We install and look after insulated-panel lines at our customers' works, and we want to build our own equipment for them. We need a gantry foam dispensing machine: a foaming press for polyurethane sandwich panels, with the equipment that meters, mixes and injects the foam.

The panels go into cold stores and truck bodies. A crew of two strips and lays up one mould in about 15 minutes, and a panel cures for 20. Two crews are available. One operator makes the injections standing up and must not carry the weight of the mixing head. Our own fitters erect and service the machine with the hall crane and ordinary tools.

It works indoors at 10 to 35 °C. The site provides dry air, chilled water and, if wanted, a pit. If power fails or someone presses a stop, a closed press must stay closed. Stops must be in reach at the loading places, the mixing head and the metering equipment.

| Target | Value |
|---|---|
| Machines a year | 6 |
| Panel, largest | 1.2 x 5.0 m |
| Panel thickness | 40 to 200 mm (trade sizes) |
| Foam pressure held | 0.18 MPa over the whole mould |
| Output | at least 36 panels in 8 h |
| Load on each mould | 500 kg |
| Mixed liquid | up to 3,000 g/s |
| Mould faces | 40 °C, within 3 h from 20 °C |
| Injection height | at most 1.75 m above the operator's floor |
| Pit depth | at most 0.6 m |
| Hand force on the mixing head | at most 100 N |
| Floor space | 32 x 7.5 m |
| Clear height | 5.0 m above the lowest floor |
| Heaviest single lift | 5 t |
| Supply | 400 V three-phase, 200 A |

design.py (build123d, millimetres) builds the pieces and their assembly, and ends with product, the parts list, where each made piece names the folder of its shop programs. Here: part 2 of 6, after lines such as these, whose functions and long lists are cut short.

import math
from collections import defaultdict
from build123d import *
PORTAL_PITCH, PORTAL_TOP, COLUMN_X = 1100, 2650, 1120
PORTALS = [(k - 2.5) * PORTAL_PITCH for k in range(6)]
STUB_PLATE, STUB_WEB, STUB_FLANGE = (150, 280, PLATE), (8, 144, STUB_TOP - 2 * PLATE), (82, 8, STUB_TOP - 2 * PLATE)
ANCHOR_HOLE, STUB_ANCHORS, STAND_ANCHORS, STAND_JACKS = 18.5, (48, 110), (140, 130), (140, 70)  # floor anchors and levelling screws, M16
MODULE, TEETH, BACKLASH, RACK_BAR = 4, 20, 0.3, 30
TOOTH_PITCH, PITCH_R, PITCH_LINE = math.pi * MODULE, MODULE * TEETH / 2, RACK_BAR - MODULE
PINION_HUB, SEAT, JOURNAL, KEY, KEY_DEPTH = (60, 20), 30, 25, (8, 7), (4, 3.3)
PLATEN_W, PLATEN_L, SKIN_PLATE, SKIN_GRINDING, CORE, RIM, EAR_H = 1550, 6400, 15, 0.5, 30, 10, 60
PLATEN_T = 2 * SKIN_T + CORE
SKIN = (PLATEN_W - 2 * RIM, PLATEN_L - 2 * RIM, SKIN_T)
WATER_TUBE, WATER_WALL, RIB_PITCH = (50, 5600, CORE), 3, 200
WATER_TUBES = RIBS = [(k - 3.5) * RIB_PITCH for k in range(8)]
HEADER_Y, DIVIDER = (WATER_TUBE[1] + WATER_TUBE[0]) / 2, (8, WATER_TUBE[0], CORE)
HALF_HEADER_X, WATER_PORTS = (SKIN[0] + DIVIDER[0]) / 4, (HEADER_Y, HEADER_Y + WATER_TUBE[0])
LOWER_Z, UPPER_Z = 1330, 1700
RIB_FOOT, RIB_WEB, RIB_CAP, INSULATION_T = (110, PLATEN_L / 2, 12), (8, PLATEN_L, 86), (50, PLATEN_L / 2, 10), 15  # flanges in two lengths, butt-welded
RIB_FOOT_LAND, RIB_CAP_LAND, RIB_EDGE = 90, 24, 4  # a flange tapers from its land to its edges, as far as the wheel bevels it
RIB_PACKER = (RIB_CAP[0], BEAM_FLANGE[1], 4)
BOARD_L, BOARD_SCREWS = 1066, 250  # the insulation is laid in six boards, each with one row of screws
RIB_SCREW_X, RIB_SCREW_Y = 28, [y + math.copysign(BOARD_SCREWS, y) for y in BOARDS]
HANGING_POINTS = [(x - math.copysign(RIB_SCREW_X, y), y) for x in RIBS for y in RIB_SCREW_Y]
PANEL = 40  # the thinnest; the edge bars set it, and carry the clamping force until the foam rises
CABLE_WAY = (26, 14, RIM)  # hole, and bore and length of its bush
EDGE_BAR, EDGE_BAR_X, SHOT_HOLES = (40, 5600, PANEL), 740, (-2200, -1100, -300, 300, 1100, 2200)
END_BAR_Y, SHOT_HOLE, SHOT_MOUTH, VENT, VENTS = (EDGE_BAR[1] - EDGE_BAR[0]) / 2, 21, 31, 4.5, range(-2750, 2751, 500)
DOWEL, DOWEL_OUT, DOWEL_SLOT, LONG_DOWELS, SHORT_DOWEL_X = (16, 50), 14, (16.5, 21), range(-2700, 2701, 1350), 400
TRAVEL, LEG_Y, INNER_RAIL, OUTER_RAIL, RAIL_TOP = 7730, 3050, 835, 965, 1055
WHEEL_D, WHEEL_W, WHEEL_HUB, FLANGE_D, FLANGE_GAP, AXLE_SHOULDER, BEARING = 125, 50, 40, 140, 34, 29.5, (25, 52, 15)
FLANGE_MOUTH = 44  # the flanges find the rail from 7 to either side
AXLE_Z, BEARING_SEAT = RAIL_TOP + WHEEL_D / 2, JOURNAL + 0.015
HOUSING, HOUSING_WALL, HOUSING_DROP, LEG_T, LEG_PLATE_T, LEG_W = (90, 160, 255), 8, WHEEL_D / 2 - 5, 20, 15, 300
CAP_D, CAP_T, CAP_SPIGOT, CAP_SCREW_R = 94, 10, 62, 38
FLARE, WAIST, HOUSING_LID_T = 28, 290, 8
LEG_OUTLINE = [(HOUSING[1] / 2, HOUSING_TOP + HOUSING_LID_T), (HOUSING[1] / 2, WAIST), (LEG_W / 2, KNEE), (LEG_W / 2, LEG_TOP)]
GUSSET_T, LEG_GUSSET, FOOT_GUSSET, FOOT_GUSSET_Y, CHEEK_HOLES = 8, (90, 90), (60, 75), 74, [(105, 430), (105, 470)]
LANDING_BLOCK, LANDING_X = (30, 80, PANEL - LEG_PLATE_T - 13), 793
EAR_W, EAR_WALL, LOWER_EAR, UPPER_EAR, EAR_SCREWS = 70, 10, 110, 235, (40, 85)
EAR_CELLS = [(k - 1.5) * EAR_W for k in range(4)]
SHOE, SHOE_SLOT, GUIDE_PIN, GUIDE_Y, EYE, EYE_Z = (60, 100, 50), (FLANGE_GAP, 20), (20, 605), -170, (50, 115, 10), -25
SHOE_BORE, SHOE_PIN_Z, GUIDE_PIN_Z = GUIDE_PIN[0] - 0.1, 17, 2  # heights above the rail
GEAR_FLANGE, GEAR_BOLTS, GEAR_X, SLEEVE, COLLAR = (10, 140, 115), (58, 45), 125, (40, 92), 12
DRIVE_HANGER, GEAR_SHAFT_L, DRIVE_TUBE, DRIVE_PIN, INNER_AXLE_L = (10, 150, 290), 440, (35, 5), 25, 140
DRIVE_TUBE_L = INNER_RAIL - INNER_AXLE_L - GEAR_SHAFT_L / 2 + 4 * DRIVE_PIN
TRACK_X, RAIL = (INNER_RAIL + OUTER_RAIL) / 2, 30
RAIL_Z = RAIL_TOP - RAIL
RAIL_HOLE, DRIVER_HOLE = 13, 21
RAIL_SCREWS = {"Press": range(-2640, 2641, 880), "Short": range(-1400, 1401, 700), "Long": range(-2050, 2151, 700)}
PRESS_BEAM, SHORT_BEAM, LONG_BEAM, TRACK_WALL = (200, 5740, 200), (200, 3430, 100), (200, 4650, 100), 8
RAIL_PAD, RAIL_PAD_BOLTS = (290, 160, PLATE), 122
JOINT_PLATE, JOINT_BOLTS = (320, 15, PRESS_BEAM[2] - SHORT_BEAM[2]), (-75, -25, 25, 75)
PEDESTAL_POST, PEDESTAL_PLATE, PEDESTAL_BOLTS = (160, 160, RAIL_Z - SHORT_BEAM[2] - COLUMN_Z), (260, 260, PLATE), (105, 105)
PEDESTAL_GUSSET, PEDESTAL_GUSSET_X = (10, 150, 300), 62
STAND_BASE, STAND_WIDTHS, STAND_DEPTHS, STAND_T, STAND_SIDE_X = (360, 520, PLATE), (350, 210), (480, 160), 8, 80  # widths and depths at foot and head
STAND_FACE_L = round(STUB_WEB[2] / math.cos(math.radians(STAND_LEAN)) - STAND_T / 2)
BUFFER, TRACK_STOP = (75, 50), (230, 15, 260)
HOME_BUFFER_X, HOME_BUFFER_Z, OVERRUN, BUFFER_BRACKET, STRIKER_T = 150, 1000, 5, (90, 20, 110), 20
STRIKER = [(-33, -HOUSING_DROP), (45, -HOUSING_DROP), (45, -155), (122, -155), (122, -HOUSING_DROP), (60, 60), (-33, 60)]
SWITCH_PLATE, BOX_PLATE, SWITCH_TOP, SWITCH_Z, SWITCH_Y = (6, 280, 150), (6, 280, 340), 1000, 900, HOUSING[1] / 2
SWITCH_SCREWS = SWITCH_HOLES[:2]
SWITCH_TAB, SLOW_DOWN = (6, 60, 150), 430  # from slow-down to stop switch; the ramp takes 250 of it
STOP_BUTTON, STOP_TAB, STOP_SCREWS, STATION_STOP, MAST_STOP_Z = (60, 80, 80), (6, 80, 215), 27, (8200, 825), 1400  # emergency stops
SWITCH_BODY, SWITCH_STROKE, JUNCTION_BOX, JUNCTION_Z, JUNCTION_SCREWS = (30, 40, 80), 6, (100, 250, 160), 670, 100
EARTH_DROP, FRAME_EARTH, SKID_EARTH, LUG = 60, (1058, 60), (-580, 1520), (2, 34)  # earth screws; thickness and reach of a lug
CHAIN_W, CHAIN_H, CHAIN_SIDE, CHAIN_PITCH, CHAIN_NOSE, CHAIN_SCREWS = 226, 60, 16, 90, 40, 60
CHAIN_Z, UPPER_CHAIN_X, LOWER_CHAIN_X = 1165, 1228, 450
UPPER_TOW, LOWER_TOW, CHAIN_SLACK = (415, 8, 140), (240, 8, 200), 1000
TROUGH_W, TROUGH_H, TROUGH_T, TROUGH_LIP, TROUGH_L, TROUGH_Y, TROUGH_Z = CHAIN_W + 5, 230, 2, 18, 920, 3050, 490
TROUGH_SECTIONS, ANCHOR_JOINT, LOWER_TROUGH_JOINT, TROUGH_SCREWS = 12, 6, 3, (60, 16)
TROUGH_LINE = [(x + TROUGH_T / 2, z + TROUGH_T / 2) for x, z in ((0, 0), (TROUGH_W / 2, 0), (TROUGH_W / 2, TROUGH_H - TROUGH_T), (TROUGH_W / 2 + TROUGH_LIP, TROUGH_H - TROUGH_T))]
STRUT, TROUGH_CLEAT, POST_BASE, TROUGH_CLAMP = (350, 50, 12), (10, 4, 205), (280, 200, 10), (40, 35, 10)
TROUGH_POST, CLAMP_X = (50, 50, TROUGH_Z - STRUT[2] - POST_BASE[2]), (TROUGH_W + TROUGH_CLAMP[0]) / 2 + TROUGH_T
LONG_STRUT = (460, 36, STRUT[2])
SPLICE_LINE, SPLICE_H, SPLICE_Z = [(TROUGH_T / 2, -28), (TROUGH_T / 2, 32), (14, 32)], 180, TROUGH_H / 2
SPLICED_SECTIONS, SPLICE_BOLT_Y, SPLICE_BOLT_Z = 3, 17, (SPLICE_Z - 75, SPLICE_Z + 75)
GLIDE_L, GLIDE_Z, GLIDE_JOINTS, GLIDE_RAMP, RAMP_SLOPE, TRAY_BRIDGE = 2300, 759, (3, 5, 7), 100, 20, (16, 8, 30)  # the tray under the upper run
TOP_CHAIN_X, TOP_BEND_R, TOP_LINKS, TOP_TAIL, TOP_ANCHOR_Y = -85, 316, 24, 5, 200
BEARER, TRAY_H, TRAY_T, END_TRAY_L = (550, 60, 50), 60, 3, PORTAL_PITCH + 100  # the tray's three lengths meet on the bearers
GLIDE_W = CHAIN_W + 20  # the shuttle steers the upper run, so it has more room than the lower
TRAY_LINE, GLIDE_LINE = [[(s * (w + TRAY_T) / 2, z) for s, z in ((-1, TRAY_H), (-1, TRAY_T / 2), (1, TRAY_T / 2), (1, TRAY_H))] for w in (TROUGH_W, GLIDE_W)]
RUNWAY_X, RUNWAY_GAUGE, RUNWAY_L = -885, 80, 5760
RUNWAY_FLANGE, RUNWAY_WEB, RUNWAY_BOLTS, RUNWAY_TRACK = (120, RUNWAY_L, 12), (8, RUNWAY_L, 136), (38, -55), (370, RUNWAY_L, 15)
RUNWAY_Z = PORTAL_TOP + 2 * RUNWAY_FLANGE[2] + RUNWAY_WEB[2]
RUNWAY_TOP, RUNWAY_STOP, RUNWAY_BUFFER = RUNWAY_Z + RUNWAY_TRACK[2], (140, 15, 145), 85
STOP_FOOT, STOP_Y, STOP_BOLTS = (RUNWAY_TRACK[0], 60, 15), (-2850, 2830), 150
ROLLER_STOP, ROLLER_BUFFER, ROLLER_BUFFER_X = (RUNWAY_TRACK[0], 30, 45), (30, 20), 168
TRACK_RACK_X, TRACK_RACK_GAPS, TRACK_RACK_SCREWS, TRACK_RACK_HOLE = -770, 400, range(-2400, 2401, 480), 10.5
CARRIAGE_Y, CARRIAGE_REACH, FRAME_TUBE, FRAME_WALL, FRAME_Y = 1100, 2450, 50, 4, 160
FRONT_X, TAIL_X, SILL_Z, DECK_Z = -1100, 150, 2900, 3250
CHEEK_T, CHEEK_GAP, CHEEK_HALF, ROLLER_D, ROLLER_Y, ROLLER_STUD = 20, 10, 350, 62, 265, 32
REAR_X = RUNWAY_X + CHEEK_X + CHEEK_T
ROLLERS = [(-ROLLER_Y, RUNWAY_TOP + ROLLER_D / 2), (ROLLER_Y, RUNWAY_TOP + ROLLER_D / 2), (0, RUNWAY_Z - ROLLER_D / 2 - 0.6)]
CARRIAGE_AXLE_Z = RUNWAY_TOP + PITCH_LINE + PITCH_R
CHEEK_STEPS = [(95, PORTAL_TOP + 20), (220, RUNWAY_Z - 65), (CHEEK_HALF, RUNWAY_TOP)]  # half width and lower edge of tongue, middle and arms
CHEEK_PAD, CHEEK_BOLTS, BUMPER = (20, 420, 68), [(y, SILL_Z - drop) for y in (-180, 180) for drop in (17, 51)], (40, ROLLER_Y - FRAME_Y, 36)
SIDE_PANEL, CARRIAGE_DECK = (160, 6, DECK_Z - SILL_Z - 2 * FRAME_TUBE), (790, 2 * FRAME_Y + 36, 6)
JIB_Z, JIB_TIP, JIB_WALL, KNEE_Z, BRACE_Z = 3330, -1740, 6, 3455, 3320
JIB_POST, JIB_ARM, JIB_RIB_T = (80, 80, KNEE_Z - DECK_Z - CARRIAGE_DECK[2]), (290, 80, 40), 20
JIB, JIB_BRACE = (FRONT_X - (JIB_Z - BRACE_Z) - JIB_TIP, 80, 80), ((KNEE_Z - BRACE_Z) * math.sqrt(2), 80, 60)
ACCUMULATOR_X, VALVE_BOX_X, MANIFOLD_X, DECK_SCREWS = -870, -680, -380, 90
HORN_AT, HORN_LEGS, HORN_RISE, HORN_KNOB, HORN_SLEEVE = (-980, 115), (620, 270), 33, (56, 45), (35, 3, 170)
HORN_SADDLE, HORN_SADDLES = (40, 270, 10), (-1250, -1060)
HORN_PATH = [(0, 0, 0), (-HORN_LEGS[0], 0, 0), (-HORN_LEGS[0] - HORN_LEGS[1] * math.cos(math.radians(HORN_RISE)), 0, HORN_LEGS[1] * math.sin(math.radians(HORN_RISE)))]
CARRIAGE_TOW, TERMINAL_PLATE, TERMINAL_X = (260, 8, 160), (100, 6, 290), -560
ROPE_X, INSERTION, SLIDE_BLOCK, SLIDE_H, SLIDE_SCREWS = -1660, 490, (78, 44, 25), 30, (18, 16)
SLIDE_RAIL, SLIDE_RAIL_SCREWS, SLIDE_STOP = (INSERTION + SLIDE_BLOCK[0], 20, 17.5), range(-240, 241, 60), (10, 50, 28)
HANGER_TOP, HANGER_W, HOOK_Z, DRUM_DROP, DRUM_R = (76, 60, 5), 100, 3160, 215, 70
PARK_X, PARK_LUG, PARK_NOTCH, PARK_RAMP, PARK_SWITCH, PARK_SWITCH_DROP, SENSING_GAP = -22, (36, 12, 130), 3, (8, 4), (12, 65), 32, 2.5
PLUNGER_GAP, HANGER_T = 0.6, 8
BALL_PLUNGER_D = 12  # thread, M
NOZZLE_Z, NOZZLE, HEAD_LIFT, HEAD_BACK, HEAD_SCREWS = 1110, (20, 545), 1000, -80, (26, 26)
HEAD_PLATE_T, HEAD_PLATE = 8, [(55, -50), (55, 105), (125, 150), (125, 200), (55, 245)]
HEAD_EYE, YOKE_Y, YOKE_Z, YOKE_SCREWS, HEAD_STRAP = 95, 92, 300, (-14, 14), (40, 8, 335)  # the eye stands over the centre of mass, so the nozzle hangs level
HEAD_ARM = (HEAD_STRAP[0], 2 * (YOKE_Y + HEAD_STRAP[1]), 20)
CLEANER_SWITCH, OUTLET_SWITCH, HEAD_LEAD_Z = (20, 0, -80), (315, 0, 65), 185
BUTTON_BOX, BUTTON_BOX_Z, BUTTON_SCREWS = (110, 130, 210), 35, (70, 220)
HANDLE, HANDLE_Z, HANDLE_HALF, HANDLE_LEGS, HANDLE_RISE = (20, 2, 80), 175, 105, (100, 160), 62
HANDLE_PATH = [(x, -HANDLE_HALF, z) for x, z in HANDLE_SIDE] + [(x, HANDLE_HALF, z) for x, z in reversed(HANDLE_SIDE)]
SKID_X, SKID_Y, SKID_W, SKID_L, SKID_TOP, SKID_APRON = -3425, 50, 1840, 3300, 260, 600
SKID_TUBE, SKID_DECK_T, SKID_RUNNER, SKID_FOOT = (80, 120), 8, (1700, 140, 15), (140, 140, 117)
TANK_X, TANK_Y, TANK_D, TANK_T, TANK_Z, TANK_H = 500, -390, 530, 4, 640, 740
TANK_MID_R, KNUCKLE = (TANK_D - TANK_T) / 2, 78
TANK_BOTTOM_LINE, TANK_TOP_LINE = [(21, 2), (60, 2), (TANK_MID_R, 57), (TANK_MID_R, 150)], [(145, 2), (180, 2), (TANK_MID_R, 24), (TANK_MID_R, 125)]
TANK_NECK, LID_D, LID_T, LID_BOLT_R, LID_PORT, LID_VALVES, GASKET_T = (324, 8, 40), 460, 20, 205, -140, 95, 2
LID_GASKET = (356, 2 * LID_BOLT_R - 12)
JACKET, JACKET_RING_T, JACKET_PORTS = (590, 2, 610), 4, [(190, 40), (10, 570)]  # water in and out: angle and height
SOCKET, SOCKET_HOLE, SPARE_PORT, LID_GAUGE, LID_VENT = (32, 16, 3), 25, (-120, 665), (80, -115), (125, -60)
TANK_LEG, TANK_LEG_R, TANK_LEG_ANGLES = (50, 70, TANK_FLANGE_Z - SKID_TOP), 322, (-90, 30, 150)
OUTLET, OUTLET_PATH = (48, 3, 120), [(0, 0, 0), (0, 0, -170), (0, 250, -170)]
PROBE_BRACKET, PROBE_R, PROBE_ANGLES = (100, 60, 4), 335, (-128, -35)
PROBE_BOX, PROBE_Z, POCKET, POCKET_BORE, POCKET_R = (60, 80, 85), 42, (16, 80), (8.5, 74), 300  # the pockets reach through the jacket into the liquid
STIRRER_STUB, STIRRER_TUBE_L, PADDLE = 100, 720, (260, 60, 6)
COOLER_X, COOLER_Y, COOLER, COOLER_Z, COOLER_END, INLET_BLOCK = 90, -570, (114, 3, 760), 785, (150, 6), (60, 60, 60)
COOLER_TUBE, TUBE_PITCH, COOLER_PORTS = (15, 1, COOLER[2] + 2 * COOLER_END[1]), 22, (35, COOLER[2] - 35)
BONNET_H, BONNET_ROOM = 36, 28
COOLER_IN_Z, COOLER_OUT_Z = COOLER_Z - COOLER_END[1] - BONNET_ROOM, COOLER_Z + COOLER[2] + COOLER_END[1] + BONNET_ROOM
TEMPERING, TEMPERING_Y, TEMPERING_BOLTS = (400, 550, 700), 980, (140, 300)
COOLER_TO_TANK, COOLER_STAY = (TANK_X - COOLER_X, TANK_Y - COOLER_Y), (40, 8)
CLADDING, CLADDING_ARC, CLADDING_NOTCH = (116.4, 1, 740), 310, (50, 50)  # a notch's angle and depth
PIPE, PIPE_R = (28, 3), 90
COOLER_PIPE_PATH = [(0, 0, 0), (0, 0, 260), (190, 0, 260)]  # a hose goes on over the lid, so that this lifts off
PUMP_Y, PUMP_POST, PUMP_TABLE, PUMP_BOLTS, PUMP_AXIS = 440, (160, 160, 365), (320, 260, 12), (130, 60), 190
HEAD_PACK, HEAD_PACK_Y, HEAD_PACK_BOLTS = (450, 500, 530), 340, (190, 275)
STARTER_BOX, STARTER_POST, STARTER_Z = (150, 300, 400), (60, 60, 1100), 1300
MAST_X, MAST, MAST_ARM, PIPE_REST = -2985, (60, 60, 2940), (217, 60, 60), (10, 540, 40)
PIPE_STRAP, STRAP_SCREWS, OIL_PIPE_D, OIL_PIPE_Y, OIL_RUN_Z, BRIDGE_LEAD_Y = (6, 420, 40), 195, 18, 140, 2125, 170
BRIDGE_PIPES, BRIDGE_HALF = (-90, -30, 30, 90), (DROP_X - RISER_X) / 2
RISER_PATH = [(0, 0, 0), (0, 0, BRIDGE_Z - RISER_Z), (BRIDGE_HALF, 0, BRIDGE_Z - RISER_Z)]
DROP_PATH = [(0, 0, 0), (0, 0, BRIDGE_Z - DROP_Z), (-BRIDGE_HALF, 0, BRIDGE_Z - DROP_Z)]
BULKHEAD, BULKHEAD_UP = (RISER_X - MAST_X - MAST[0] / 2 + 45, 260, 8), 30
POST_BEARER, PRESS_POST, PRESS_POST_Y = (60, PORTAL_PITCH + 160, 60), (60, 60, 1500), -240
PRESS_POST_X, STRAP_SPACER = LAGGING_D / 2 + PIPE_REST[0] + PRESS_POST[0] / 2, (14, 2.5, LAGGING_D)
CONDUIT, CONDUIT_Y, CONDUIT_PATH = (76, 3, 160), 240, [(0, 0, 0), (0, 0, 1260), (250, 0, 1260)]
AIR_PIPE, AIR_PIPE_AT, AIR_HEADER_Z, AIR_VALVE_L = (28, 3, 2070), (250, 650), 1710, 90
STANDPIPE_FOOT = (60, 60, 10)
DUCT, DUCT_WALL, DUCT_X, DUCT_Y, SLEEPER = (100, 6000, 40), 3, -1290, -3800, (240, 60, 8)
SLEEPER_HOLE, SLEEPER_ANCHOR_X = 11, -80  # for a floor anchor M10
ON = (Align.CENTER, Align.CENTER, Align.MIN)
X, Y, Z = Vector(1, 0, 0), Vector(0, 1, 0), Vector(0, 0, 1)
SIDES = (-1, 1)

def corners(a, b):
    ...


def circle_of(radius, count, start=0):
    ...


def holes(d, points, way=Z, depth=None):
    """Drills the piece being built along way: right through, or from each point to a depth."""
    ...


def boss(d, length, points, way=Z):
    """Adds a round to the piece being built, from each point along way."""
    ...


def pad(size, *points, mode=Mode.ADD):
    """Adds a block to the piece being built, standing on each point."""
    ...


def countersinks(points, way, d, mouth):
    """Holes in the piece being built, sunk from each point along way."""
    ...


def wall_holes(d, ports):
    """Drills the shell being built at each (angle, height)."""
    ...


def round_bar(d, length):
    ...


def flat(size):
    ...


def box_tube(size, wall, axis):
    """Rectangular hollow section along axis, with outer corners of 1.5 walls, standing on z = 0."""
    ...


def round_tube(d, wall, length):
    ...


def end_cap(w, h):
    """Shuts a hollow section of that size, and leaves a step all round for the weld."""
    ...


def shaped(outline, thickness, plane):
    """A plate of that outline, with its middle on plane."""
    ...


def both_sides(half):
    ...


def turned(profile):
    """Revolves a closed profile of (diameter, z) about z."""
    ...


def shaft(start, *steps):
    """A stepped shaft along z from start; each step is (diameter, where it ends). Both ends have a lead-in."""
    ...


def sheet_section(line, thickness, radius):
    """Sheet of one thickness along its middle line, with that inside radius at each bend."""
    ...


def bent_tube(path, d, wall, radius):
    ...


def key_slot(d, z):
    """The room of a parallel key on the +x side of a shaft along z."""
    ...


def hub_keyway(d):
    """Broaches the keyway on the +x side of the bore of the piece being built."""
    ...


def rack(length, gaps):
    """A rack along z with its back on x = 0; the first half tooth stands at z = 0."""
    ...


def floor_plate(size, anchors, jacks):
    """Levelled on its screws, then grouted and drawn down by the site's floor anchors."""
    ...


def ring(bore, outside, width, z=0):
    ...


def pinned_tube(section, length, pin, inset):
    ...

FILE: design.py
def make_feed_header():
    """Half a header: the water goes out through four tubes and comes back through the other four."""
    with BuildPart() as header:
        add(box_tube(((SKIN[0] - DIVIDER[0]) / 2, WATER_TUBE[0], CORE), WATER_WALL, "X"))
        holes(19, [(x - HALF_HEADER_X, 0, CORE / 2) for x in WATER_TUBES if x > 0], -Y, WATER_TUBE[0])
    return header.part


def make_drain_header():
    with BuildPart() as header:
        add(make_feed_header())
        holes(19, [(0, 0, CORE / 2)], Y, WATER_TUBE[0])
    return header.part


def make_drain_tube():
    with BuildPart() as tube:
        add(box_tube((SKIN[0], WATER_TUBE[0], CORE), WATER_WALL, "X"))
        holes(19, [(-HALF_HEADER_X, 0, CORE / 2)], -Y, WATER_TUBE[0])
    return tube.part


def make_header_divider():
    return flat(DIVIDER)


def make_side_bar():
    with BuildPart() as bar:
        Box(RIM, SKIN[1], PLATEN_T, align=ON)
        holes(CABLE_WAY[0], [(0, LEG_Y + EAR_CELLS[-1], PLATEN_T / 2)], X)  # cable way and vent
    return bar.part


def make_port_bar():
    with BuildPart() as bar:
        add(make_side_bar())
        holes(22, [(0, y, PLATEN_T / 2) for y in WATER_PORTS], X)
    return bar.part


def make_top_end_bar():
    return flat((PLATEN_W, RIM, PLATEN_T))


def make_lower_end_bar():
    return flat((PLATEN_W + 2 * LOWER_EAR, RIM, PLATEN_T))


def make_upper_end_bar():
    return flat((PLATEN_W + 2 * UPPER_EAR, RIM, PLATEN_T))


def ear_tube(length):
    with BuildPart() as tube:
        add(box_tube((length, EAR_W, EAR_H), EAR_WALL, "X"))
        holes(10, [(x - length / 2, 0, 0) for x in EAR_SCREWS], Z, 20)
    return tube.part


def make_lower_ear():
    return ear_tube(LOWER_EAR)


def make_upper_ear():
    return ear_tube(UPPER_EAR)


def make_insulation_board():
    with BuildPart() as board:
        Box(PLATEN_W, BOARD_L - 1, INSULATION_T, align=ON)
        holes(15, [(x, BOARD_SCREWS) for x, y in HANGING_POINTS if y == RIB_SCREW_Y[-1]])
    return board.part


def tapered_flange(size, land):
    return both_sides([(size[0] / 2, 0), (size[0] / 2, RIB_EDGE), (land / 2, size[2])])


def make_rib_foot():
    with BuildPart() as strip:
        add(shaped(tapered_flange(RIB_FOOT, RIB_FOOT_LAND), RIB_FOOT[1], Plane.XZ))
        holes(12.5, [(-RIB_SCREW_X, y - RIB_FOOT[1] / 2) for y in RIB_SCREW_Y if y > 0])  # room for the warm platen to grow
    return strip.part


def make_rib_web():
    return flat(RIB_WEB)


def make_rib_cap():
    return shaped(tapered_flange(RIB_CAP, RIB_CAP_LAND), RIB_CAP[1], Plane.XZ)


def make_rib_packer():
    """Each is chosen to fill its gap while the table holds the top platen parallel on gauge bars, and is then welded."""
    return flat(RIB_PACKER)


def dowelled_bar():
    with BuildPart() as bar:
        Box(*EDGE_BAR, align=ON)
        holes(DOWEL[0], [(0, y) for y in LONG_DOWELS])
    return bar.part


def make_long_edge_bar():
    """On the head's side. Bungs shut its injection holes; that of the hole in use waits in a pocket at the end."""
    with BuildPart() as bar:
        add(dowelled_bar())
        countersinks([(-EDGE_BAR[0] / 2, y, PANEL / 2) for y in SHOT_HOLES], X, SHOT_HOLE, SHOT_MOUTH)
        holes(SHOT_HOLE, [(0, END_BAR_Y, PANEL / 2)], X)
    return bar.part


def make_vent_edge_bar():
    with BuildPart() as bar:
        add(dowelled_bar())
        holes(VENT, [(0, y, PANEL - 7) for y in VENTS], X)
    return bar.part


def make_short_edge_bar():
    with BuildPart() as bar:
        Box(2 * EDGE_BAR_X - EDGE_BAR[0] - 1, EDGE_BAR[0], PANEL, align=ON)  # the gap closes as it warms
        holes(DOWEL[0], [(k * SHORT_DOWEL_X, 0) for k in (-1, 0, 1)])
    return bar.part


# ---------------------------------------------------------------- shuttle legs, wheels and drives


def make_wheel_housing():
    with BuildPart() as housing:
        with Locations((0, 0, -HOUSING_DROP)):
            add(box_tube(HOUSING, HOUSING_WALL, "Z"))
        holes(CAP_SPIGOT, [(0, 0, 0)], X)
        holes(6, [(0, y, z) for y, z in circle_of(CAP_SCREW_R, 3, 90)], X)
    return housing.part


def make_drive_housing():
    with BuildPart() as housing:
        add(make_wheel_housing())
        holes(8, [(0, y, z) for y, z in corners(*GEAR_BOLTS)], X, HOUSING[0])
    return housing.part


def make_bearing_cap():
    """The flange's inner face lies on z = 0; the shoulder bears on the outer ring of a 6205."""
    seat, depth, d = BEARING[1] - 0.02, BEARING[2], CAP_SPIGOT - 0.04
    with BuildPart() as cap:
        add(turned([(seat + 1, -depth), (d - 2, -depth), (d, 1 - depth), (d, 0), (CAP_D, 0), (CAP_D, CAP_T - 1), (CAP_D - 2, CAP_T), (JOURNAL + 2, CAP_T),
                    (JOURNAL + 2, 1), (seat - 7, 1), (seat - 7, 0), (seat, 0), (seat, 0.5 - depth)]))
        countersinks([(x, y, CAP_T) for x, y in circle_of(CAP_SCREW_R, 3, 90)], -Z, 6.6, 13.5)  # flush, so that the legs pass each other by 18
    return cap.part


def wheel(rim):
    """rim: the profile from the middle of the tread to one side."""
    hub = AXLE_SHOULDER - 0.3
    half = [*rim, (WHEEL_HUB, WHEEL_W / 2), (WHEEL_HUB, hub), (SEAT + 1, hub), (SEAT, hub - 0.5)]
    with BuildPart() as piece:
        add(turned(half + [(d, -z) for d, z in reversed(half)]))
        hub_keyway(SEAT)
    return piece.part


def make_plain_wheel():
    return wheel([(WHEEL_D, WHEEL_W / 2 - 2), (WHEEL_D - 4, WHEEL_W / 2)])


def make_flanged_wheel():
    return wheel([(WHEEL_D, FLANGE_GAP / 2), (FLANGE_D, FLANGE_MOUTH / 2), (FLANGE_D, WHEEL_W / 2 - 1), (FLANGE_D - 2, WHEEL_W / 2)])


def axle(*beyond):
    end = HOUSING[0] / 2 + CAP_T + 1
    with BuildPart() as piece:
        add(shaft(-end, (BEARING_SEAT, -AXLE_SHOULDER), (SEAT - 0.03, AXLE_SHOULDER), (BEARING_SEAT, end), *beyond))
        add(key_slot(SEAT, 0), mode=Mode.SUBTRACT)
    return piece.part


def make_idle_axle():
    return axle()


def make_outer_drive_axle():
    middle = HOUSING[0] / 2 + GEAR_X
    with BuildPart() as piece:
        add(axle((JOURNAL - 0.03, middle + SLEEVE[1] / 2 + COLLAR)))
        add(key_slot(JOURNAL, middle), mode=Mode.SUBTRACT)
    return piece.part


def make_inner_drive_axle():
    with BuildPart() as piece:
        add(axle((JOURNAL - 0.3, INNER_AXLE_L)))
        holes(8, [(0, 0, INNER_AXLE_L - DRIVE_PIN)], X)
    return piece.part


def make_gearbox_shaft():
    half, socket = GEAR_SHAFT_L / 2, GEAR_SHAFT_L / 2 - 2 * DRIVE_PIN
    with BuildPart() as piece:
        add(shaft(-half, (JOURNAL - 0.3, -socket), (JOURNAL - 0.03, socket), (JOURNAL - 0.3, half)))
        add(key_slot(JOURNAL, 0), mode=Mode.SUBTRACT)
        holes(8, [(0, 0, s * (half - DRIVE_PIN)) for s in SIDES], X)
    return piece.part


def make_drive_tube():
    return pinned_tube(DRIVE_TUBE, DRIVE_TUBE_L, 8, DRIVE_PIN)


def make_drive_hanger():
    """Hangs under the lower platen; the shaft comes up through the slot."""
    with BuildPart() as plate:
        pad(DRIVE_HANGER, (0, 0, LOWER_Z - AXLE_Z - DRIVE_HANGER[2]))
        with BuildSketch(Plane.YZ):
            SlotCenterPoint((0, -60), (0, 0), 40)
        extrude(amount=DRIVE_HANGER[0], both=True, mode=Mode.SUBTRACT)
        holes(8, [(0, y, z) for z, y in corners(*GEAR_BOLTS)], X)
    return plate.part


def leg_screws(rail):
    return [(PLATEN_W / 2 + x - rail, y) for x in EAR_SCREWS for y in (EAR_CELLS[0], EAR_CELLS[-1])]


def leg_plate(rail, ear):
    with BuildPart() as plate:
        pad((ear, LEG_W, LEG_PLATE_T), ((PLATEN_W + ear) / 2 - rail, 0, 0))
        holes(11, leg_screws(rail))
    return plate.part


def make_lower_leg_plate():
    return leg_plate(INNER_RAIL, LOWER_EAR)


def make_upper_leg_plate():
    return leg_plate(OUTER_RAIL, UPPER_EAR)


def make_leg_cheek():
    return shaped(both_sides(LEG_OUTLINE), LEG_T, Plane.YZ)


def make_pierced_leg_cheek():
    with BuildPart() as plate:
        add(make_leg_cheek())
        holes(13, [(0, y, z) for y, z in CHEEK_HOLES], X)  # for the ties of cable and hoses
    return plate.part


def make_housing_lid():
    return flat((*HOUSING[:2], HOUSING_LID_T))


def gusset(reach, height, toe=4):
    """A triangle toward -x; it hangs down if its height is negative."""
    return shaped([(0, 0), (-reach, 0), (-reach, math.copysign(toe, height)), (-toe, height), (0, height)], GUSSET_T, Plane.XZ)


def make_leg_gusset():
    return gusset(LEG_GUSSET[0], -LEG_GUSSET[1])


def make_foot_gusset():
    return gusset(*FOOT_GUSSET)


def make_landing_block():
    return flat(LANDING_BLOCK)


def make_striker():
    return shaped(STRIKER, STRIKER_T, Plane.XZ)


def make_guide_eye():
    with BuildPart() as eye:
        pad(EYE, (0, -(HOUSING[1] + EYE[1]) / 2, 0))
        holes(GUIDE_PIN[0] + 0.5, [(0, GUIDE_Y)])
    return eye.part


def make_guide_shoe():
    """Sweeps foam crumbs off the rail ahead of the driven wheel, and stays on it when the shuttle is lifted. Cones and flanges take the side loads."""
    with BuildPart() as shoe:
        Box(*SHOE, align=ON)
        Box(SHOE_SLOT[0], SHOE[1], SHOE_SLOT[1], align=ON, mode=Mode.SUBTRACT)
        holes(SHOE_BORE, [(0, 0)])
        holes(6, [(0, 0, SHOE_SLOT[1] + SHOE_PIN_Z)], X)
    return shoe.part


def make_guide_pin():
    with BuildPart() as pin:
        Cylinder(GUIDE_PIN[0] / 2, GUIDE_PIN[1], align=ON)
        holes(6, [(0, 0, SHOE_PIN_Z - GUIDE_PIN_Z)], X)
    return pin.part


def tow_plate(size, x, z):
    """Takes the moving end of an energy chain, whose middle is the origin; x, z: the middle of its lower edge."""
    with BuildPart() as plate:
        pad(size, (x, -size[1] / 2, z))
        holes(8, [(s * CHAIN_SCREWS, 0, 0) for s in SIDES] + [(0, 0, math.copysign(EARTH_DROP, z + size[2] / 2))], Y)
    return plate.part


def make_upper_tow_plate():
    return tow_plate(UPPER_TOW, (LOWER_TOW[0] - UPPER_TOW[0]) / 2, AXLE_Z - HOUSING_DROP - CHAIN_Z)


def make_lower_tow_plate():
    return tow_plate(LOWER_TOW, 0, LOWER_Z - LOWER_TOW[2] - CHAIN_Z)


# ---------------------------------------------------------------- track


def rail_beam(size, screws):
    points = [(x - TRACK_X, y) for x in (INNER_RAIL, OUTER_RAIL) for y in screws]
    with BuildPart() as beam:
        add(box_tube(size, TRACK_WALL, "Y"))
        holes(RAIL_HOLE, [(x, y, size[2]) for x, y in points], -Z, 20)
        holes(DRIVER_HOLE, points, Z, 20)
    return beam.part


def rail(length, screws):
    with BuildPart() as bar:
        Box(RAIL, length, RAIL, align=ON)
        holes(10, [(0, y) for y in screws], Z, 21)
    return bar.part


def make_press_rail_beam():
    return rail_beam(PRESS_BEAM, RAIL_SCREWS["Press"])


def make_short_rail_beam():
    return rail_beam(SHORT_BEAM, RAIL_SCREWS["Short"])


def make_long_rail_beam():
    return rail_beam(LONG_BEAM, RAIL_SCREWS["Long"])


def make_press_rail():
    return rail(PRESS_BEAM[1], RAIL_SCREWS["Press"])


def make_short_rail():
    return rail(SHORT_BEAM[1], RAIL_SCREWS["Short"])


def make_long_rail():
    return rail(LONG_BEAM[1], RAIL_SCREWS["Long"])


def make_rail_pad():
    with BuildPart() as plate:
        Box(*RAIL_PAD, align=ON)
        holes(17.5, [(s * RAIL_PAD_BOLTS, 0) for s in SIDES])
    return plate.part


def joint_plate(d):
    with BuildPart() as plate:
        Box(*JOINT_PLATE, align=ON)
        holes(d, [(x, 0, JOINT_PLATE[2] / 2) for x in JOINT_BOLTS], Y)
    return plate.part


def make_beam_end_plate():
    """The outer rail beam lies on its top edge."""
    return joint_plate(12)


def make_joint_plate():
    return joint_plate(13)


def make_buffer_bracket():
    """The buffer's axis is the y axis; the -x edge is welded to the rail beam."""
    with BuildPart() as plate:
        pad(BUFFER_BRACKET, ((SHORT_BEAM[0] + BUFFER_BRACKET[0]) / 2 - HOME_BUFFER_X, 0, 40 - BUFFER_BRACKET[2]))
        holes(12, [(0, 0, 0)], Y)
    return plate.part


def make_pedestal_post():
    return box_tube(PEDESTAL_POST, 8, "Z")


def make_pedestal_gusset():
    t, reach, drop = PEDESTAL_GUSSET
    return shaped([(0, 0), (0, -drop), (10, -drop), (reach, -10), (reach, 0)], t, Plane.YZ)


def make_pedestal_foot():
    with BuildPart() as plate:
        Box(*PEDESTAL_PLATE, align=ON)
        holes(17.5, corners(*PEDESTAL_BOLTS))
    return plate.part


def make_stand_head():
    with BuildPart() as plate:
        Box(*PEDESTAL_PLATE, align=ON)
        holes(16, corners(*PEDESTAL_BOLTS))
    return plate.part


def make_stand_face():
    with BuildPart() as plate:
        with BuildSketch(Plane.XZ):
            Polygon(*both_sides([(STAND_WIDTHS[0] / 2, 0), (STAND_WIDTHS[1] / 2, STAND_FACE_L)]), align=None)
            with Locations((0, STAND_FACE_L - 90)):
                SlotOverall(140, 95, rotation=90, mode=Mode.SUBTRACT)  # lifting slot
        extrude(amount=STAND_T / 2, both=True)
    return plate.part


def make_stand_side():
    return shaped(both_sides([(STAND_DEPTHS[0] / 2, 0), (STAND_DEPTHS[1] / 2, STUB_WEB[2])]), STAND_T, Plane.YZ)


def make_stand_base():
    return floor_plate(STAND_BASE, STAND_ANCHORS, corners(*STAND_JACKS))


def make_track_stop():
    with BuildPart() as plate:
        Box(*TRACK_STOP, align=ON)
        holes(12, [(x - TRACK_X, 0, AXLE_Z - RAIL_Z + LONG_BEAM[2]) for x in (INNER_RAIL, OUTER_RAIL)], Y)
    return plate.part


def switch_carrier(size, switches=(-SWITCH_Y, SWITCH_Y)):
    """Its outer face lies on x = 0; heights are from the floor."""
    with BuildPart() as plate:
        pad(size, (-size[0] / 2, 0, SWITCH_TOP - size[2]))
        holes(5, [(0, along + y, SWITCH_Z + z) for along in switches for y, z in SWITCH_SCREWS], X)
    return plate.part


def make_switch_plate():
    return switch_carrier(SWITCH_PLATE)


def make_switch_tab():
    return switch_carrier(SWITCH_TAB, [0])


def make_stop_tab():
    """Its outer face lies on x = 0, with the middle of the stop button at the origin."""
    with BuildPart() as plate:
        pad(STOP_TAB, (-STOP_TAB[0] / 2, 0, -STOP_BUTTON[2] / 2))
        holes(5.5, [(0, 0, s * STOP_SCREWS) for s in SIDES], X)
    return plate.part


def make_junction_plate():
    with BuildPart() as plate:
        add(switch_carrier(BOX_PLATE))
        holes(9, [(0, s * JUNCTION_SCREWS, JUNCTION_Z + JUNCTION_BOX[2] / 2) for s in SIDES], X)
    return plate.part


def make_trough_wall():
    with BuildPart() as wall:
        extrude(Plane.XZ * sheet_section(TROUGH_LINE, TROUGH_T, TROUGH_T), amount=TROUGH_L / 2 - 1, both=True)
        holes(9, [(TROUGH_SCREWS[0], s * (TROUGH_L / 2 - TROUGH_SCREWS[1])) for s in SIDES])
    return wall.part


def make_spliced_trough_wall():
    with BuildPart() as wall:
        add(make_trough_wall())
        holes(6.6, [(0, s * (TROUGH_L / 2 - SPLICE_BOLT_Y), z) for s in SIDES for z in SPLICE_BOLT_Z], X)
    return wall.part


def make_splice_plate():
    """One edge is folded out to stiffen the wall."""
    with BuildPart() as plate:
        extrude(sheet_section(SPLICE_LINE, TROUGH_T, TROUGH_T), amount=SPLICE_H / 2, both=True)
        holes(6.6, [(0, s * SPLICE_BOLT_Y, z - SPLICE_Z) for s in SIDES for z in SPLICE_BOLT_Z], X)
    return plate.part


def tray(line, length):
    with BuildPart() as piece:
        extrude(Plane.XZ * sheet_section(line, TRAY_T, TRAY_T), amount=length / 2, both=True)
    return piece.part


def make_glide_tray():
    """Carries and guides a chain's upper run, from the end of its sag to where the bend comes nearest."""
    return tray(GLIDE_LINE, GLIDE_L)


def make_tray_ramp():
    return flat((GLIDE_W - 2 * TRAY_T, GLIDE_RAMP, TRAY_T))


def make_tray_bridge():
    leg, t, bar = TRAY_BRIDGE
    half, top = STRUT[0] / 2, GLIDE_Z - TROUGH_Z
    return shaped(both_sides([(half - leg, top - bar), (half - leg, 0), (half, 0), (half, top)]), t, Plane.XZ)


def make_trough_strut():
    with BuildPart() as strut:
        Box(*STRUT, align=ON)
        holes(8, corners(*TROUGH_SCREWS) + [(s * CLAMP_X, 0) for s in SIDES])
    return strut.part


def make_long_strut():
    """Reaches out from the first pedestal's foot; the trough's middle is the origin."""
    with BuildPart() as strut:
        pad(LONG_STRUT, (TRACK_X + (PEDESTAL_PLATE[0] + LONG_STRUT[0]) / 2 - UPPER_CHAIN_X, 0, 0))
        holes(8, [(s * CLAMP_X, 0) for s in SIDES])
    return strut.part


def make_trough_clamp():
    with BuildPart() as block:
        Box(*TROUGH_CLAMP, align=ON)
        holes(10.5, [(0, 0)])
    return block.part


def make_trough_cleat():
    return flat(TROUGH_CLEAT)


def make_trough_post():
    return box_tube(TROUGH_POST, 4, "Z")


def make_post_base():
    with BuildPart() as plate:
        Box(*POST_BASE, align=ON)
        holes(14.5, [(s * (POST_BASE[0] / 2 - 25), 0) for s in SIDES])  # for the site's floor anchors
    return plate.part


def make_floor_duct():
    with BuildPart() as duct:
        Box(*DUCT, align=ON)
        pad((DUCT[0] - 2 * DUCT_WALL, DUCT[1], DUCT[2]), (0, 0, DUCT_WALL), mode=Mode.SUBTRACT)
    return duct.part


def make_duct_sleeper():
    with BuildPart() as sleeper:
        Box(*SLEEPER, align=ON)
        holes(SLEEPER_HOLE, [(SLEEPER_ANCHOR_X, 0)])
    return sleeper.part


# ---------------------------------------------------------------- runway, carriage and head


def make_runway_foot():
    with BuildPart() as strip:
        Box(*RUNWAY_FLANGE, align=ON)
        holes(12, [(s * RUNWAY_BOLTS[0], y + RUNWAY_BOLTS[1]) for s in SIDES for y in PORTALS])
    return strip.part


def make_runway_web():
    return flat(RUNWAY_WEB)


def make_runway_cap():
    with BuildPart() as cap:
        Box(*RUNWAY_FLANGE, align=ON)
        holes(DRIVER_HOLE, [(TRACK_RACK_X - RUNWAY_X - RUNWAY_GAUGE, y) for y in TRACK_RACK_SCREWS])  # for the heads of the rack's screws
    return cap.part


def make_runway_track():
    with BuildPart() as track:
        Box(*RUNWAY_TRACK, align=ON)
        holes(TRACK_RACK_HOLE, [(TRACK_RACK_X - RUNWAY_X, y) for y in TRACK_RACK_SCREWS])
        holes(12, [(s * STOP_BOLTS, y) for s in SIDES for y in STOP_Y])
    return track.part


def make_track_rack():
    length = TRACK_RACK_GAPS * TOOTH_PITCH
    with BuildPart() as bar:
        add(rack(length, TRACK_RACK_GAPS))
        holes(8, [(0, 0, length / 2 + z) for z in TRACK_RACK_SCREWS], X, 15)
    return bar.part


def make_runway_stop():
    with BuildPart() as plate:
        Box(*RUNWAY_STOP, align=ON)
        holes(12, [(0, 0, RUNWAY_BUFFER)], Y)
    return plate.part

def make_stop_foot():
    with BuildPart() as plate:
        Box(*STOP_FOOT, align=ON)
        holes(13.5, [(s * STOP_BOLTS, 0) for s in SIDES])
    return plate.part


def make_roller_stop():
    with BuildPart() as bar:
        Box(*ROLLER_STOP, align=ON)
        holes(13.5, [(s * STOP_BOLTS, 0) for s in SIDES])
        holes(8, [(s * ROLLER_BUFFER_X, 0, ROLLER_D / 2) for s in SIDES], Y)
    return bar.part


def make_tray_bearer():
    return box_tube(BEARER, 5, "X")


def tray_middle(k):
    """Of the near (-1), middle (0) or far (1) length of the top chain's tray."""
    return (PORTALS[1] + PORTALS[2]) / 2 + k * (PORTAL_PITCH + END_TRAY_L) / 2


def make_chain_tray():
    return tray(TRAY_LINE, END_TRAY_L)


def make_middle_tray():
    return tray(TRAY_LINE, PORTAL_PITCH)


def make_anchor_tray():
    with BuildPart() as piece:
        add(make_chain_tray())
        holes(9, [(x, TOP_ANCHOR_Y - tray_middle(1) + y) for x, y in corners(*TROUGH_SCREWS)])
    return piece.part


def cheek(half):
    with BuildPart() as plate:
        add(shaped(both_sides(half), CHEEK_T, Plane.YZ))
        holes(20, [(0, y, z) for y, z in ROLLERS], X)
    return plate.part


def make_front_cheek():
    """The frame stands on its top edge."""
    tops = [z for _, z in CHEEK_STEPS[1:]] + [SILL_Z]
    with BuildPart() as plate:
        add(cheek([(y, z) for (y, bottom), top in zip(CHEEK_STEPS, tops) for z in (bottom, top)]))
        holes(13.5, [(0, y, z) for y, z in CHEEK_BOLTS], X)
    return plate.part


def make_cheek_pad():
    with BuildPart() as bar:
        pad(CHEEK_PAD, (0, 0, SILL_Z - CHEEK_PAD[2]))
        holes(12, [(0, y, z) for y, z in CHEEK_BOLTS], X)
    return bar.part


def make_carriage_bumper():
    return flat(BUMPER)


def make_rear_cheek():
    with BuildPart() as plate:
        add(cheek([(55, RUNWAY_Z - 70), (90, RUNWAY_Z - 30), (CHEEK_HALF, RUNWAY_Z), (CHEEK_HALF, SILL_Z), (100, SILL_Z), (70, SILL_Z + 75)]))
        holes(SEAT + 10, [(0, 0, CARRIAGE_AXLE_Z)], X)
        holes(8, [(0, y, CARRIAGE_AXLE_Z + z) for z, y in corners(*GEAR_BOLTS)], X)
    return plate.part


def make_carriage_sill():
    return box_tube((REAR_X - FRONT_X, FRAME_TUBE, FRAME_TUBE), FRAME_WALL, "X")


def make_carriage_post():
    return box_tube((FRAME_TUBE, FRAME_TUBE, SIDE_PANEL[2]), FRAME_WALL, "Z")


def make_carriage_rail():
    return box_tube((TAIL_X - FRONT_X, FRAME_TUBE, FRAME_TUBE), FRAME_WALL, "X")


def make_carriage_tie():
    return box_tube((FRAME_TUBE, 2 * FRAME_Y - FRAME_TUBE, FRAME_TUBE), FRAME_WALL, "Y")


def make_carriage_panel():
    return flat(SIDE_PANEL)


def make_carriage_deck():
    with BuildPart() as deck:
        pad(CARRIAGE_DECK, (FRONT_X + CARRIAGE_DECK[0] / 2, 0, 0))
        holes(9, [(x, s * DECK_SCREWS) for x in (ACCUMULATOR_X, VALVE_BOX_X, MANIFOLD_X) for s in SIDES])
    return deck.part


def make_terminal_plate():
    with BuildPart() as plate:
        Box(*TERMINAL_PLATE)
        holes(9, [(0, 0, s * JUNCTION_SCREWS - FRAME_TUBE / 2) for s in SIDES], Y)
    return plate.part


def top_chain_z():
    return PORTAL_TOP + BEARER[2] + TRAY_T + CHAIN_H / 2 + 2 * TOP_BEND_R


def make_carriage_tow_plate():
    return tow_plate(CARRIAGE_TOW, 0, DECK_Z - top_chain_z())


def make_jib_post():
    return box_tube(JIB_POST, JIB_WALL, "Z")


def make_jib_arm():
    return box_tube(JIB_ARM, FRAME_WALL, "X")


def mitre(x, s):
    """Cuts the piece being built at 45 degrees, upward and inward from x on its underside, at its end toward s."""
    split(bisect_by=Plane((x, 0, 0), z_dir=(-s, 0, -1)))


def make_jib_brace():
    with BuildPart() as brace:
        add(box_tube(JIB_BRACE, FRAME_WALL, "X"))
        for s in SIDES:
            mitre(s * JIB_BRACE[0] / 2, s)
    return brace.part


def make_jib_cap():
    return end_cap(*JIB[1:])


def slide_middle():
    return ROPE_X + INSERTION / 2


def make_jib():
    with BuildPart() as jib:
        with Locations((JIB_TIP + JIB[0] / 2, 0, 0)):
            add(box_tube(JIB, JIB_WALL, "X"))
        mitre(JIB_TIP + JIB[0], 1)
        holes(5, [(slide_middle() + x, 0, 0) for x in SLIDE_RAIL_SCREWS], Z, 20)
    return jib.part


def make_jib_rib():
    """Rises along the jib to the tip of the knee's arm, which lies over the origin."""
    under = KNEE_Z - JIB_Z - JIB[2]
    return shaped([(25, 0), (25 + under, under), (0, under), (0, under + JIB_ARM[2]), (-20, under + JIB_ARM[2]), (-80, 40), (-400, 18), (-420, 0)], JIB_RIB_T, Plane.XZ)


def make_jib_stay():
    return shaped([(0, 0), (55, 0), (55, 12), (10, JIB_POST[2]), (0, JIB_POST[2])], 10, Plane.XZ)


def make_slide_stop():
    return flat(SLIDE_STOP)


def make_park_lug():
    """The detent's axis is the y axis."""
    with BuildPart() as lug:
        pad(PARK_LUG, (0, 0, -PARK_SWITCH_DROP - 20))
        holes(BALL_PLUNGER_D, [(0, 0, 0)], Y)
        holes(PARK_SWITCH[0] + 0.5, [(0, 0, -PARK_SWITCH_DROP)], Y)
    return lug.part


def make_hose_horn():
    """Keeps the loops of the raised head's hoses off the jib."""
    return bent_tube(HORN_PATH, *PIPE, PIPE_R)


def make_horn_knob():
    return round_bar(*HORN_KNOB)


def make_horn_sleeve():
    """Takes the rub of the hoses."""
    return round_tube(*HORN_SLEEVE)


def make_horn_saddle():
    return flat(HORN_SADDLE)


def output_shaft(start, *steps):
    """A shaft that ends in a gearmotor's hollow output, keyed and drawn up by a screw; z = 0 is the gearmotor's flange."""
    end = GEAR_X + SLEEVE[1] / 2
    with BuildPart() as piece:
        add(shaft(start, *steps, (SEAT - 0.03, end - SLEEVE[1]), (JOURNAL - 0.03, end)))
        add(key_slot(JOURNAL, GEAR_X), mode=Mode.SUBTRACT)
        holes(8, [(0, 0, end)], -Z, 20)
    return piece.part


def make_pinion_shaft():
    teeth = TRACK_RACK_X - REAR_X
    with BuildPart() as piece:
        add(output_shaft(teeth - RACK_BAR / 2 - 3))
        add(key_slot(SEAT, teeth + PINION_HUB[1] / 2), mode=Mode.SUBTRACT)
    return piece.part


def make_end_washer():
    return ring(9, SLEEVE[0] - 2, 4)


def make_hanger_top():
    """Its +y edge has the detent's notch, and a ramp up to it."""
    x, y = HANGER_TOP[0] / 2, HANGER_TOP[1] / 2
    notch = [(PARK_X + PARK_NOTCH, y), (PARK_X, y - PARK_NOTCH), (PARK_X - PARK_NOTCH, y)]
    with BuildPart() as plate:
        with BuildSketch():
            Polygon((-x, -y), (x, -y), (x, y), *notch, (PARK_RAMP[0] - x, y), (-x, y - PARK_RAMP[1]), align=None)
        extrude(amount=HANGER_TOP[2])
        holes(5.5, corners(*SLIDE_SCREWS))
    return plate.part


def make_hanger():
    height = JIB_Z - SLIDE_H - HANGER_TOP[2] - HOOK_Z
    with BuildPart() as plate:
        add(shaped(both_sides([(24, -20), (42, 10), (HANGER_W / 2, 80), (HANGER_W / 2, height)]), HANGER_T, Plane.XZ))
        holes(12.5, [(0, 0, 0)], Y)
    return plate.part


def make_head_plate():
    with BuildPart() as plate:
        add(shaped(both_sides(HEAD_PLATE), HEAD_PLATE_T, Plane.YZ))
        fillet(plate.edges().filter_by(Axis.X), 12)
        holes(9, [(0, y, z) for y, z in corners(*HEAD_SCREWS)] + [(0, 0, z) for z in BUTTON_SCREWS], X)
        holes(24, [(0, 0, HEAD_LEAD_Z)], X)  # clears the gland in the button box's back
    return plate.part


def make_head_arm():
    with BuildPart() as arm:
        Box(*HEAD_ARM, align=ON)
        holes(10, [(0, 0)])
    return arm.part


def make_head_strap():
    with BuildPart() as strap:
        pad(HEAD_STRAP, (0, 0, YOKE_Z - HEAD_STRAP[2]))
        holes(9, [(0, 0, z) for z in YOKE_SCREWS], Y)
    return strap.part


def make_head_handle():
    return bent_tube(HANDLE_PATH, *HANDLE)


# ---------------------------------------------------------------- metering skid and pipe bridge


def make_skid_runner():
    return flat(SKID_RUNNER)


def make_skid_foot():
    return box_tube(SKID_FOOT, 5, "Z")


def make_skid_side():
    return box_tube((SKID_TUBE[0], SKID_L - 2 * SKID_TUBE[0], SKID_TUBE[1]), 4, "Y")


def make_skid_end():
    return box_tube((SKID_W, *SKID_TUBE), 4, "X")


def make_skid_tie():
    return box_tube((SKID_W - 2 * SKID_TUBE[0], *SKID_TUBE), 4, "X")


def make_skid_deck():
    with BuildPart() as deck:
        pad((SKID_W, SKID_L - SKID_APRON, SKID_DECK_T), (0, SKID_APRON / 2, 0))
        holes(8, [(x, HEAD_PACK_Y + y) for x, y in corners(*HEAD_PACK_BOLTS)] + [(x, TEMPERING_Y + y) for x, y in corners(*TEMPERING_BOLTS)] + [SKID_EARTH])
    return deck.part


def make_tread_plate():
    return flat((SKID_W / 4 - 8, SKID_APRON - 8, SKID_DECK_T))


def tank_wall(size, ports):
    with BuildPart() as shell:
        add(round_tube(*size))
        wall_holes(SOCKET_HOLE, ports)
        wall_holes(POCKET[0] + 0.25, [(angle, PROBE_Z) for angle in PROBE_ANGLES])
    return shell.part


def make_tank_shell():
    return tank_wall((TANK_D, TANK_T, TANK_H), [SPARE_PORT])


def dished_end(line):
    with BuildPart() as end:
        revolve(Plane.XZ * sheet_section(line, TANK_T, KNUCKLE), Axis.Z)
    return end.part


def make_tank_bottom():
    return dished_end(TANK_BOTTOM_LINE)


def make_tank_top():
    return dished_end(TANK_TOP_LINE)


def make_tank_neck():
    return round_tube(*TANK_NECK)


def make_tank_flange():
    """Its three ears hang the tank on its legs."""
    with BuildPart() as flange:
        with BuildSketch():
            Circle(LID_D / 2)
            with PolarLocations(TANK_LEG_R - 50, 3, TANK_LEG_ANGLES[0]):
                Rectangle(160, TANK_LEG[1] + 10)
        extrude(amount=LID_T)
        holes(TANK_NECK[0] - 2 * TANK_NECK[1], [(0, 0)])
        holes(13.5, circle_of(LID_BOLT_R, 12, 15))
    return flange.part


def make_lid_gasket():
    """Centred by the ring of bolts, and narrow enough for them to squeeze."""
    return ring(*LID_GASKET, GASKET_T)


def make_tank_lid():
    with BuildPart() as lid:
        add(ring(SEAT + 10, LID_D, LID_T))
        holes(13.5, circle_of(LID_BOLT_R, 12, 15))
        holes(8, [(x, y, LID_T) for y, x in corners(*GEAR_BOLTS)], -Z, 14)
        holes(22, [(LID_PORT, 0), (0, LID_PORT), (0, -LID_PORT)])  # return, sight tube, dry air
        holes(22, [(-LID_VALVES, s * LID_VALVES) for s in SIDES] + [LID_GAUGE, LID_VENT])  # filling coupling, safety valve, gauge, vent cock
    return lid.part


def make_stirrer_gasket():
    with BuildPart() as gasket:
        Box(GEAR_FLANGE[2], GEAR_FLANGE[1], GASKET_T, align=ON)
        holes(SEAT + 10, [(0, 0)])
        holes(9, [(x, y) for y, x in corners(*GEAR_BOLTS)])
    return gasket.part


def make_tank_jacket():
    return tank_wall(JACKET, JACKET_PORTS)


def make_weld_socket():
    d, height, spigot_l = SOCKET
    return turned([(18, -spigot_l), (SOCKET_HOLE - 0.3, -spigot_l), (SOCKET_HOLE - 0.3, 0), (d, 0), (d, height - 1), (d - 2, height), (18, height)])


def make_probe_pocket():
    with BuildPart() as pocket:
        boss(*POCKET, [(0, 0, 0)], -Z)
        holes(POCKET_BORE[0], [(0, 0, 0)], -Z, POCKET_BORE[1])
    return pocket.part


def make_jacket_ring():
    return ring(TANK_D + 0.4, JACKET[0] - 2 * JACKET[1] - 0.4, JACKET_RING_T)


def make_tank_leg():
    return box_tube(TANK_LEG, 5, "Z")


def make_outlet_pipe():
    return bent_tube(OUTLET_PATH, *OUTLET)


def make_probe_bracket():
    with BuildPart() as plate:
        pad(PROBE_BRACKET, (-12, 0, 0))
        holes(9, [(0, 0)])
    return plate.part


def make_stirrer_shaft():
    with BuildPart() as piece:
        add(output_shaft(-STIRRER_STUB, (JOURNAL - 0.3, 2 * DRIVE_PIN - STIRRER_STUB)))
        holes(8, [(0, 0, DRIVE_PIN - STIRRER_STUB)], X)
    return piece.part


def make_stirrer_tube():
    with BuildPart() as tube:
        add(round_tube(*DRIVE_TUBE, STIRRER_TUBE_L))
        holes(8, [(0, 0, STIRRER_TUBE_L - DRIVE_PIN)], X)
    return tube.part


def make_paddle():
    return flat((PADDLE[0], PADDLE[2], PADDLE[1]))


def make_cooler_shell():
    with BuildPart() as shell:
        add(round_tube(*COOLER))
        wall_holes(SOCKET_HOLE, [(90, z) for z in COOLER_PORTS])
    return shell.part


def bundle():
    return [(0, 0), *circle_of(TUBE_PITCH, 6), *circle_of(2 * TUBE_PITCH, 12, 15)]


def make_cooler_end():
    """A tube sheet."""
    with BuildPart() as plate:
        Cylinder(COOLER_END[0] / 2, COOLER_END[1], align=ON)
        holes(COOLER_TUBE[0] + 0.3, bundle())
    return plate.part


def make_cooler_tube():
    return round_tube(*COOLER_TUBE)


def make_cooler_bonnet():
    """Spreads the liquid over the tubes."""
    rim, dome, room, pipe = COOLER_END[0], COOLER[0] + 6, COOLER[0] - 2 * COOLER[1], PIPE[0] + 0.4
    return turned([(room, 0), (rim, 0), (rim, 14), (dome, 14), (dome, BONNET_H - 12), (dome - 24, BONNET_H), (pipe, BONNET_H),
                   (pipe, BONNET_ROOM), (room - 18, BONNET_ROOM), (room, BONNET_ROOM - 9)])


def make_cooler_stay():
    """Ties the top of a heat exchanger, whose axis is the origin, to its tank's flange."""
    reach = math.hypot(*COOLER_TO_TANK)
    with BuildPart() as stay:
        pad((reach, *COOLER_STAY), (reach / 2, 0, 0))
        holes(COOLER_END[0], [(0, 0)])
        holes(LID_D, [(reach, 0)])
    return stay.part


def make_cooler_cladding():
    d, t, height = CLADDING
    with BuildPart() as cladding:
        with BuildSketch(Plane.XZ):
            with Locations((d / 2, 0)):
                Rectangle(t, height, align=(Align.MAX, Align.MIN))
        revolve(axis=Axis.Z, revolution_arc=CLADDING_ARC)
        with BuildSketch(Plane.XZ.rotated((0, 0, (CLADDING_ARC - CLADDING_NOTCH[0]) / 2))):  # room for the water sockets
            with Locations((d / 2, 0), (d / 2, height)):
                Rectangle(10, 2 * CLADDING_NOTCH[1])
        revolve(axis=Axis.Z, revolution_arc=CLADDING_NOTCH[0], mode=Mode.SUBTRACT)
    return cladding.part


def make_cooler_pipe():
    return bent_tube(COOLER_PIPE_PATH, *PIPE, PIPE_R)


def make_cooler_inlet_pipe():
    return round_tube(*PIPE, COOLER_IN_Z - SKID_TOP - INLET_BLOCK[2])


def make_inlet_block():
    with BuildPart() as block:
        Box(*INLET_BLOCK, align=ON)
        holes(22, [(0, -INLET_BLOCK[1] / 2, INLET_BLOCK[2] / 2)], Y, 42)
        holes(17, [(0, 0, INLET_BLOCK[2])], -Z, INLET_BLOCK[2] / 2)
    return block.part


def make_pump_post():
    return box_tube(PUMP_POST, 6, "Z")


def make_pump_table():
    with BuildPart() as plate:
        Box(*PUMP_TABLE, align=ON)
        holes(12, corners(*PUMP_BOLTS))
    return plate.part


def make_mast():
    return box_tube(MAST, 5, "Z")


def make_starter_post():
    return box_tube(STARTER_POST, 5, "Z")


def make_mast_arm():
    return box_tube(MAST_ARM, 5, "X")


def strap(size, d):
    with BuildPart() as bar:
        Box(*size)
        holes(d, [(0, s * STRAP_SCREWS, 0) for s in SIDES], X)
    return bar.part


def make_pipe_rest():
    return strap(PIPE_REST, 8)


def make_pipe_strap():
    return strap(PIPE_STRAP, 9)


def make_strap_spacer():
    return round_tube(*STRAP_SPACER)


def make_mast_bulkhead():
    """Holds the four pipes, whose row is the y axis."""
    with BuildPart() as plate:
        pad(BULKHEAD, (45 - BULKHEAD[0] / 2, 0, 0))
        holes(PIPE[0] + 0.4, [(0, y) for y in BRIDGE_PIPES])
    return plate.part


def make_press_bulkhead():
    """Here the oil pipes and the control cable pass too."""
    with BuildPart() as plate:
        Box(2 * PRESS_POST_X - PRESS_POST[0], PIPE_REST[1], BULKHEAD[2], align=ON)
        holes(PIPE[0] + 0.4, [(0, y) for y in BRIDGE_PIPES])
        holes(OIL_PIPE_D + 1, [(0, y) for y in (-OIL_PIPE_Y, BRIDGE_LEAD_Y, OIL_PIPE_Y)])
    return plate.part


def make_post_bearer():
    return box_tube(POST_BEARER, 5, "Y")


def make_air_standpipe():
    """The hall's dry air comes down to its valve, and leaves by the hole in its side."""
    with BuildPart() as pipe:
        add(round_tube(*AIR_PIPE))
        holes(13, [(0, 0, AIR_HEADER_Z - SKID_TOP - STANDPIPE_FOOT[2])], -Y, AIR_PIPE[0])
    return pipe.part


def make_standpipe_foot():
    return flat(STANDPIPE_FOOT)


def make_press_post():
    return box_tube(PRESS_POST, 5, "Z")


def make_riser_pipe():
    return bent_tube(RISER_PATH, *PIPE, PIPE_R)


def make_drop_pipe():
    return bent_tube(DROP_PATH, *PIPE, PIPE_R)


def make_conduit():
    return bent_tube(CONDUIT_PATH, *CONDUIT)


# ---------------------------------------------------------------- standard parts

HEXAGONS = {6: (10, 4, 5.2), 8: (13, 5.3, 6.8), 12: (18, 7.5, 10.8), 14: (21, 8.8, 12.8), 16: (24, 10, 14.8), 20: (30, 12.5, 18)}  # across flats, head height, nut height
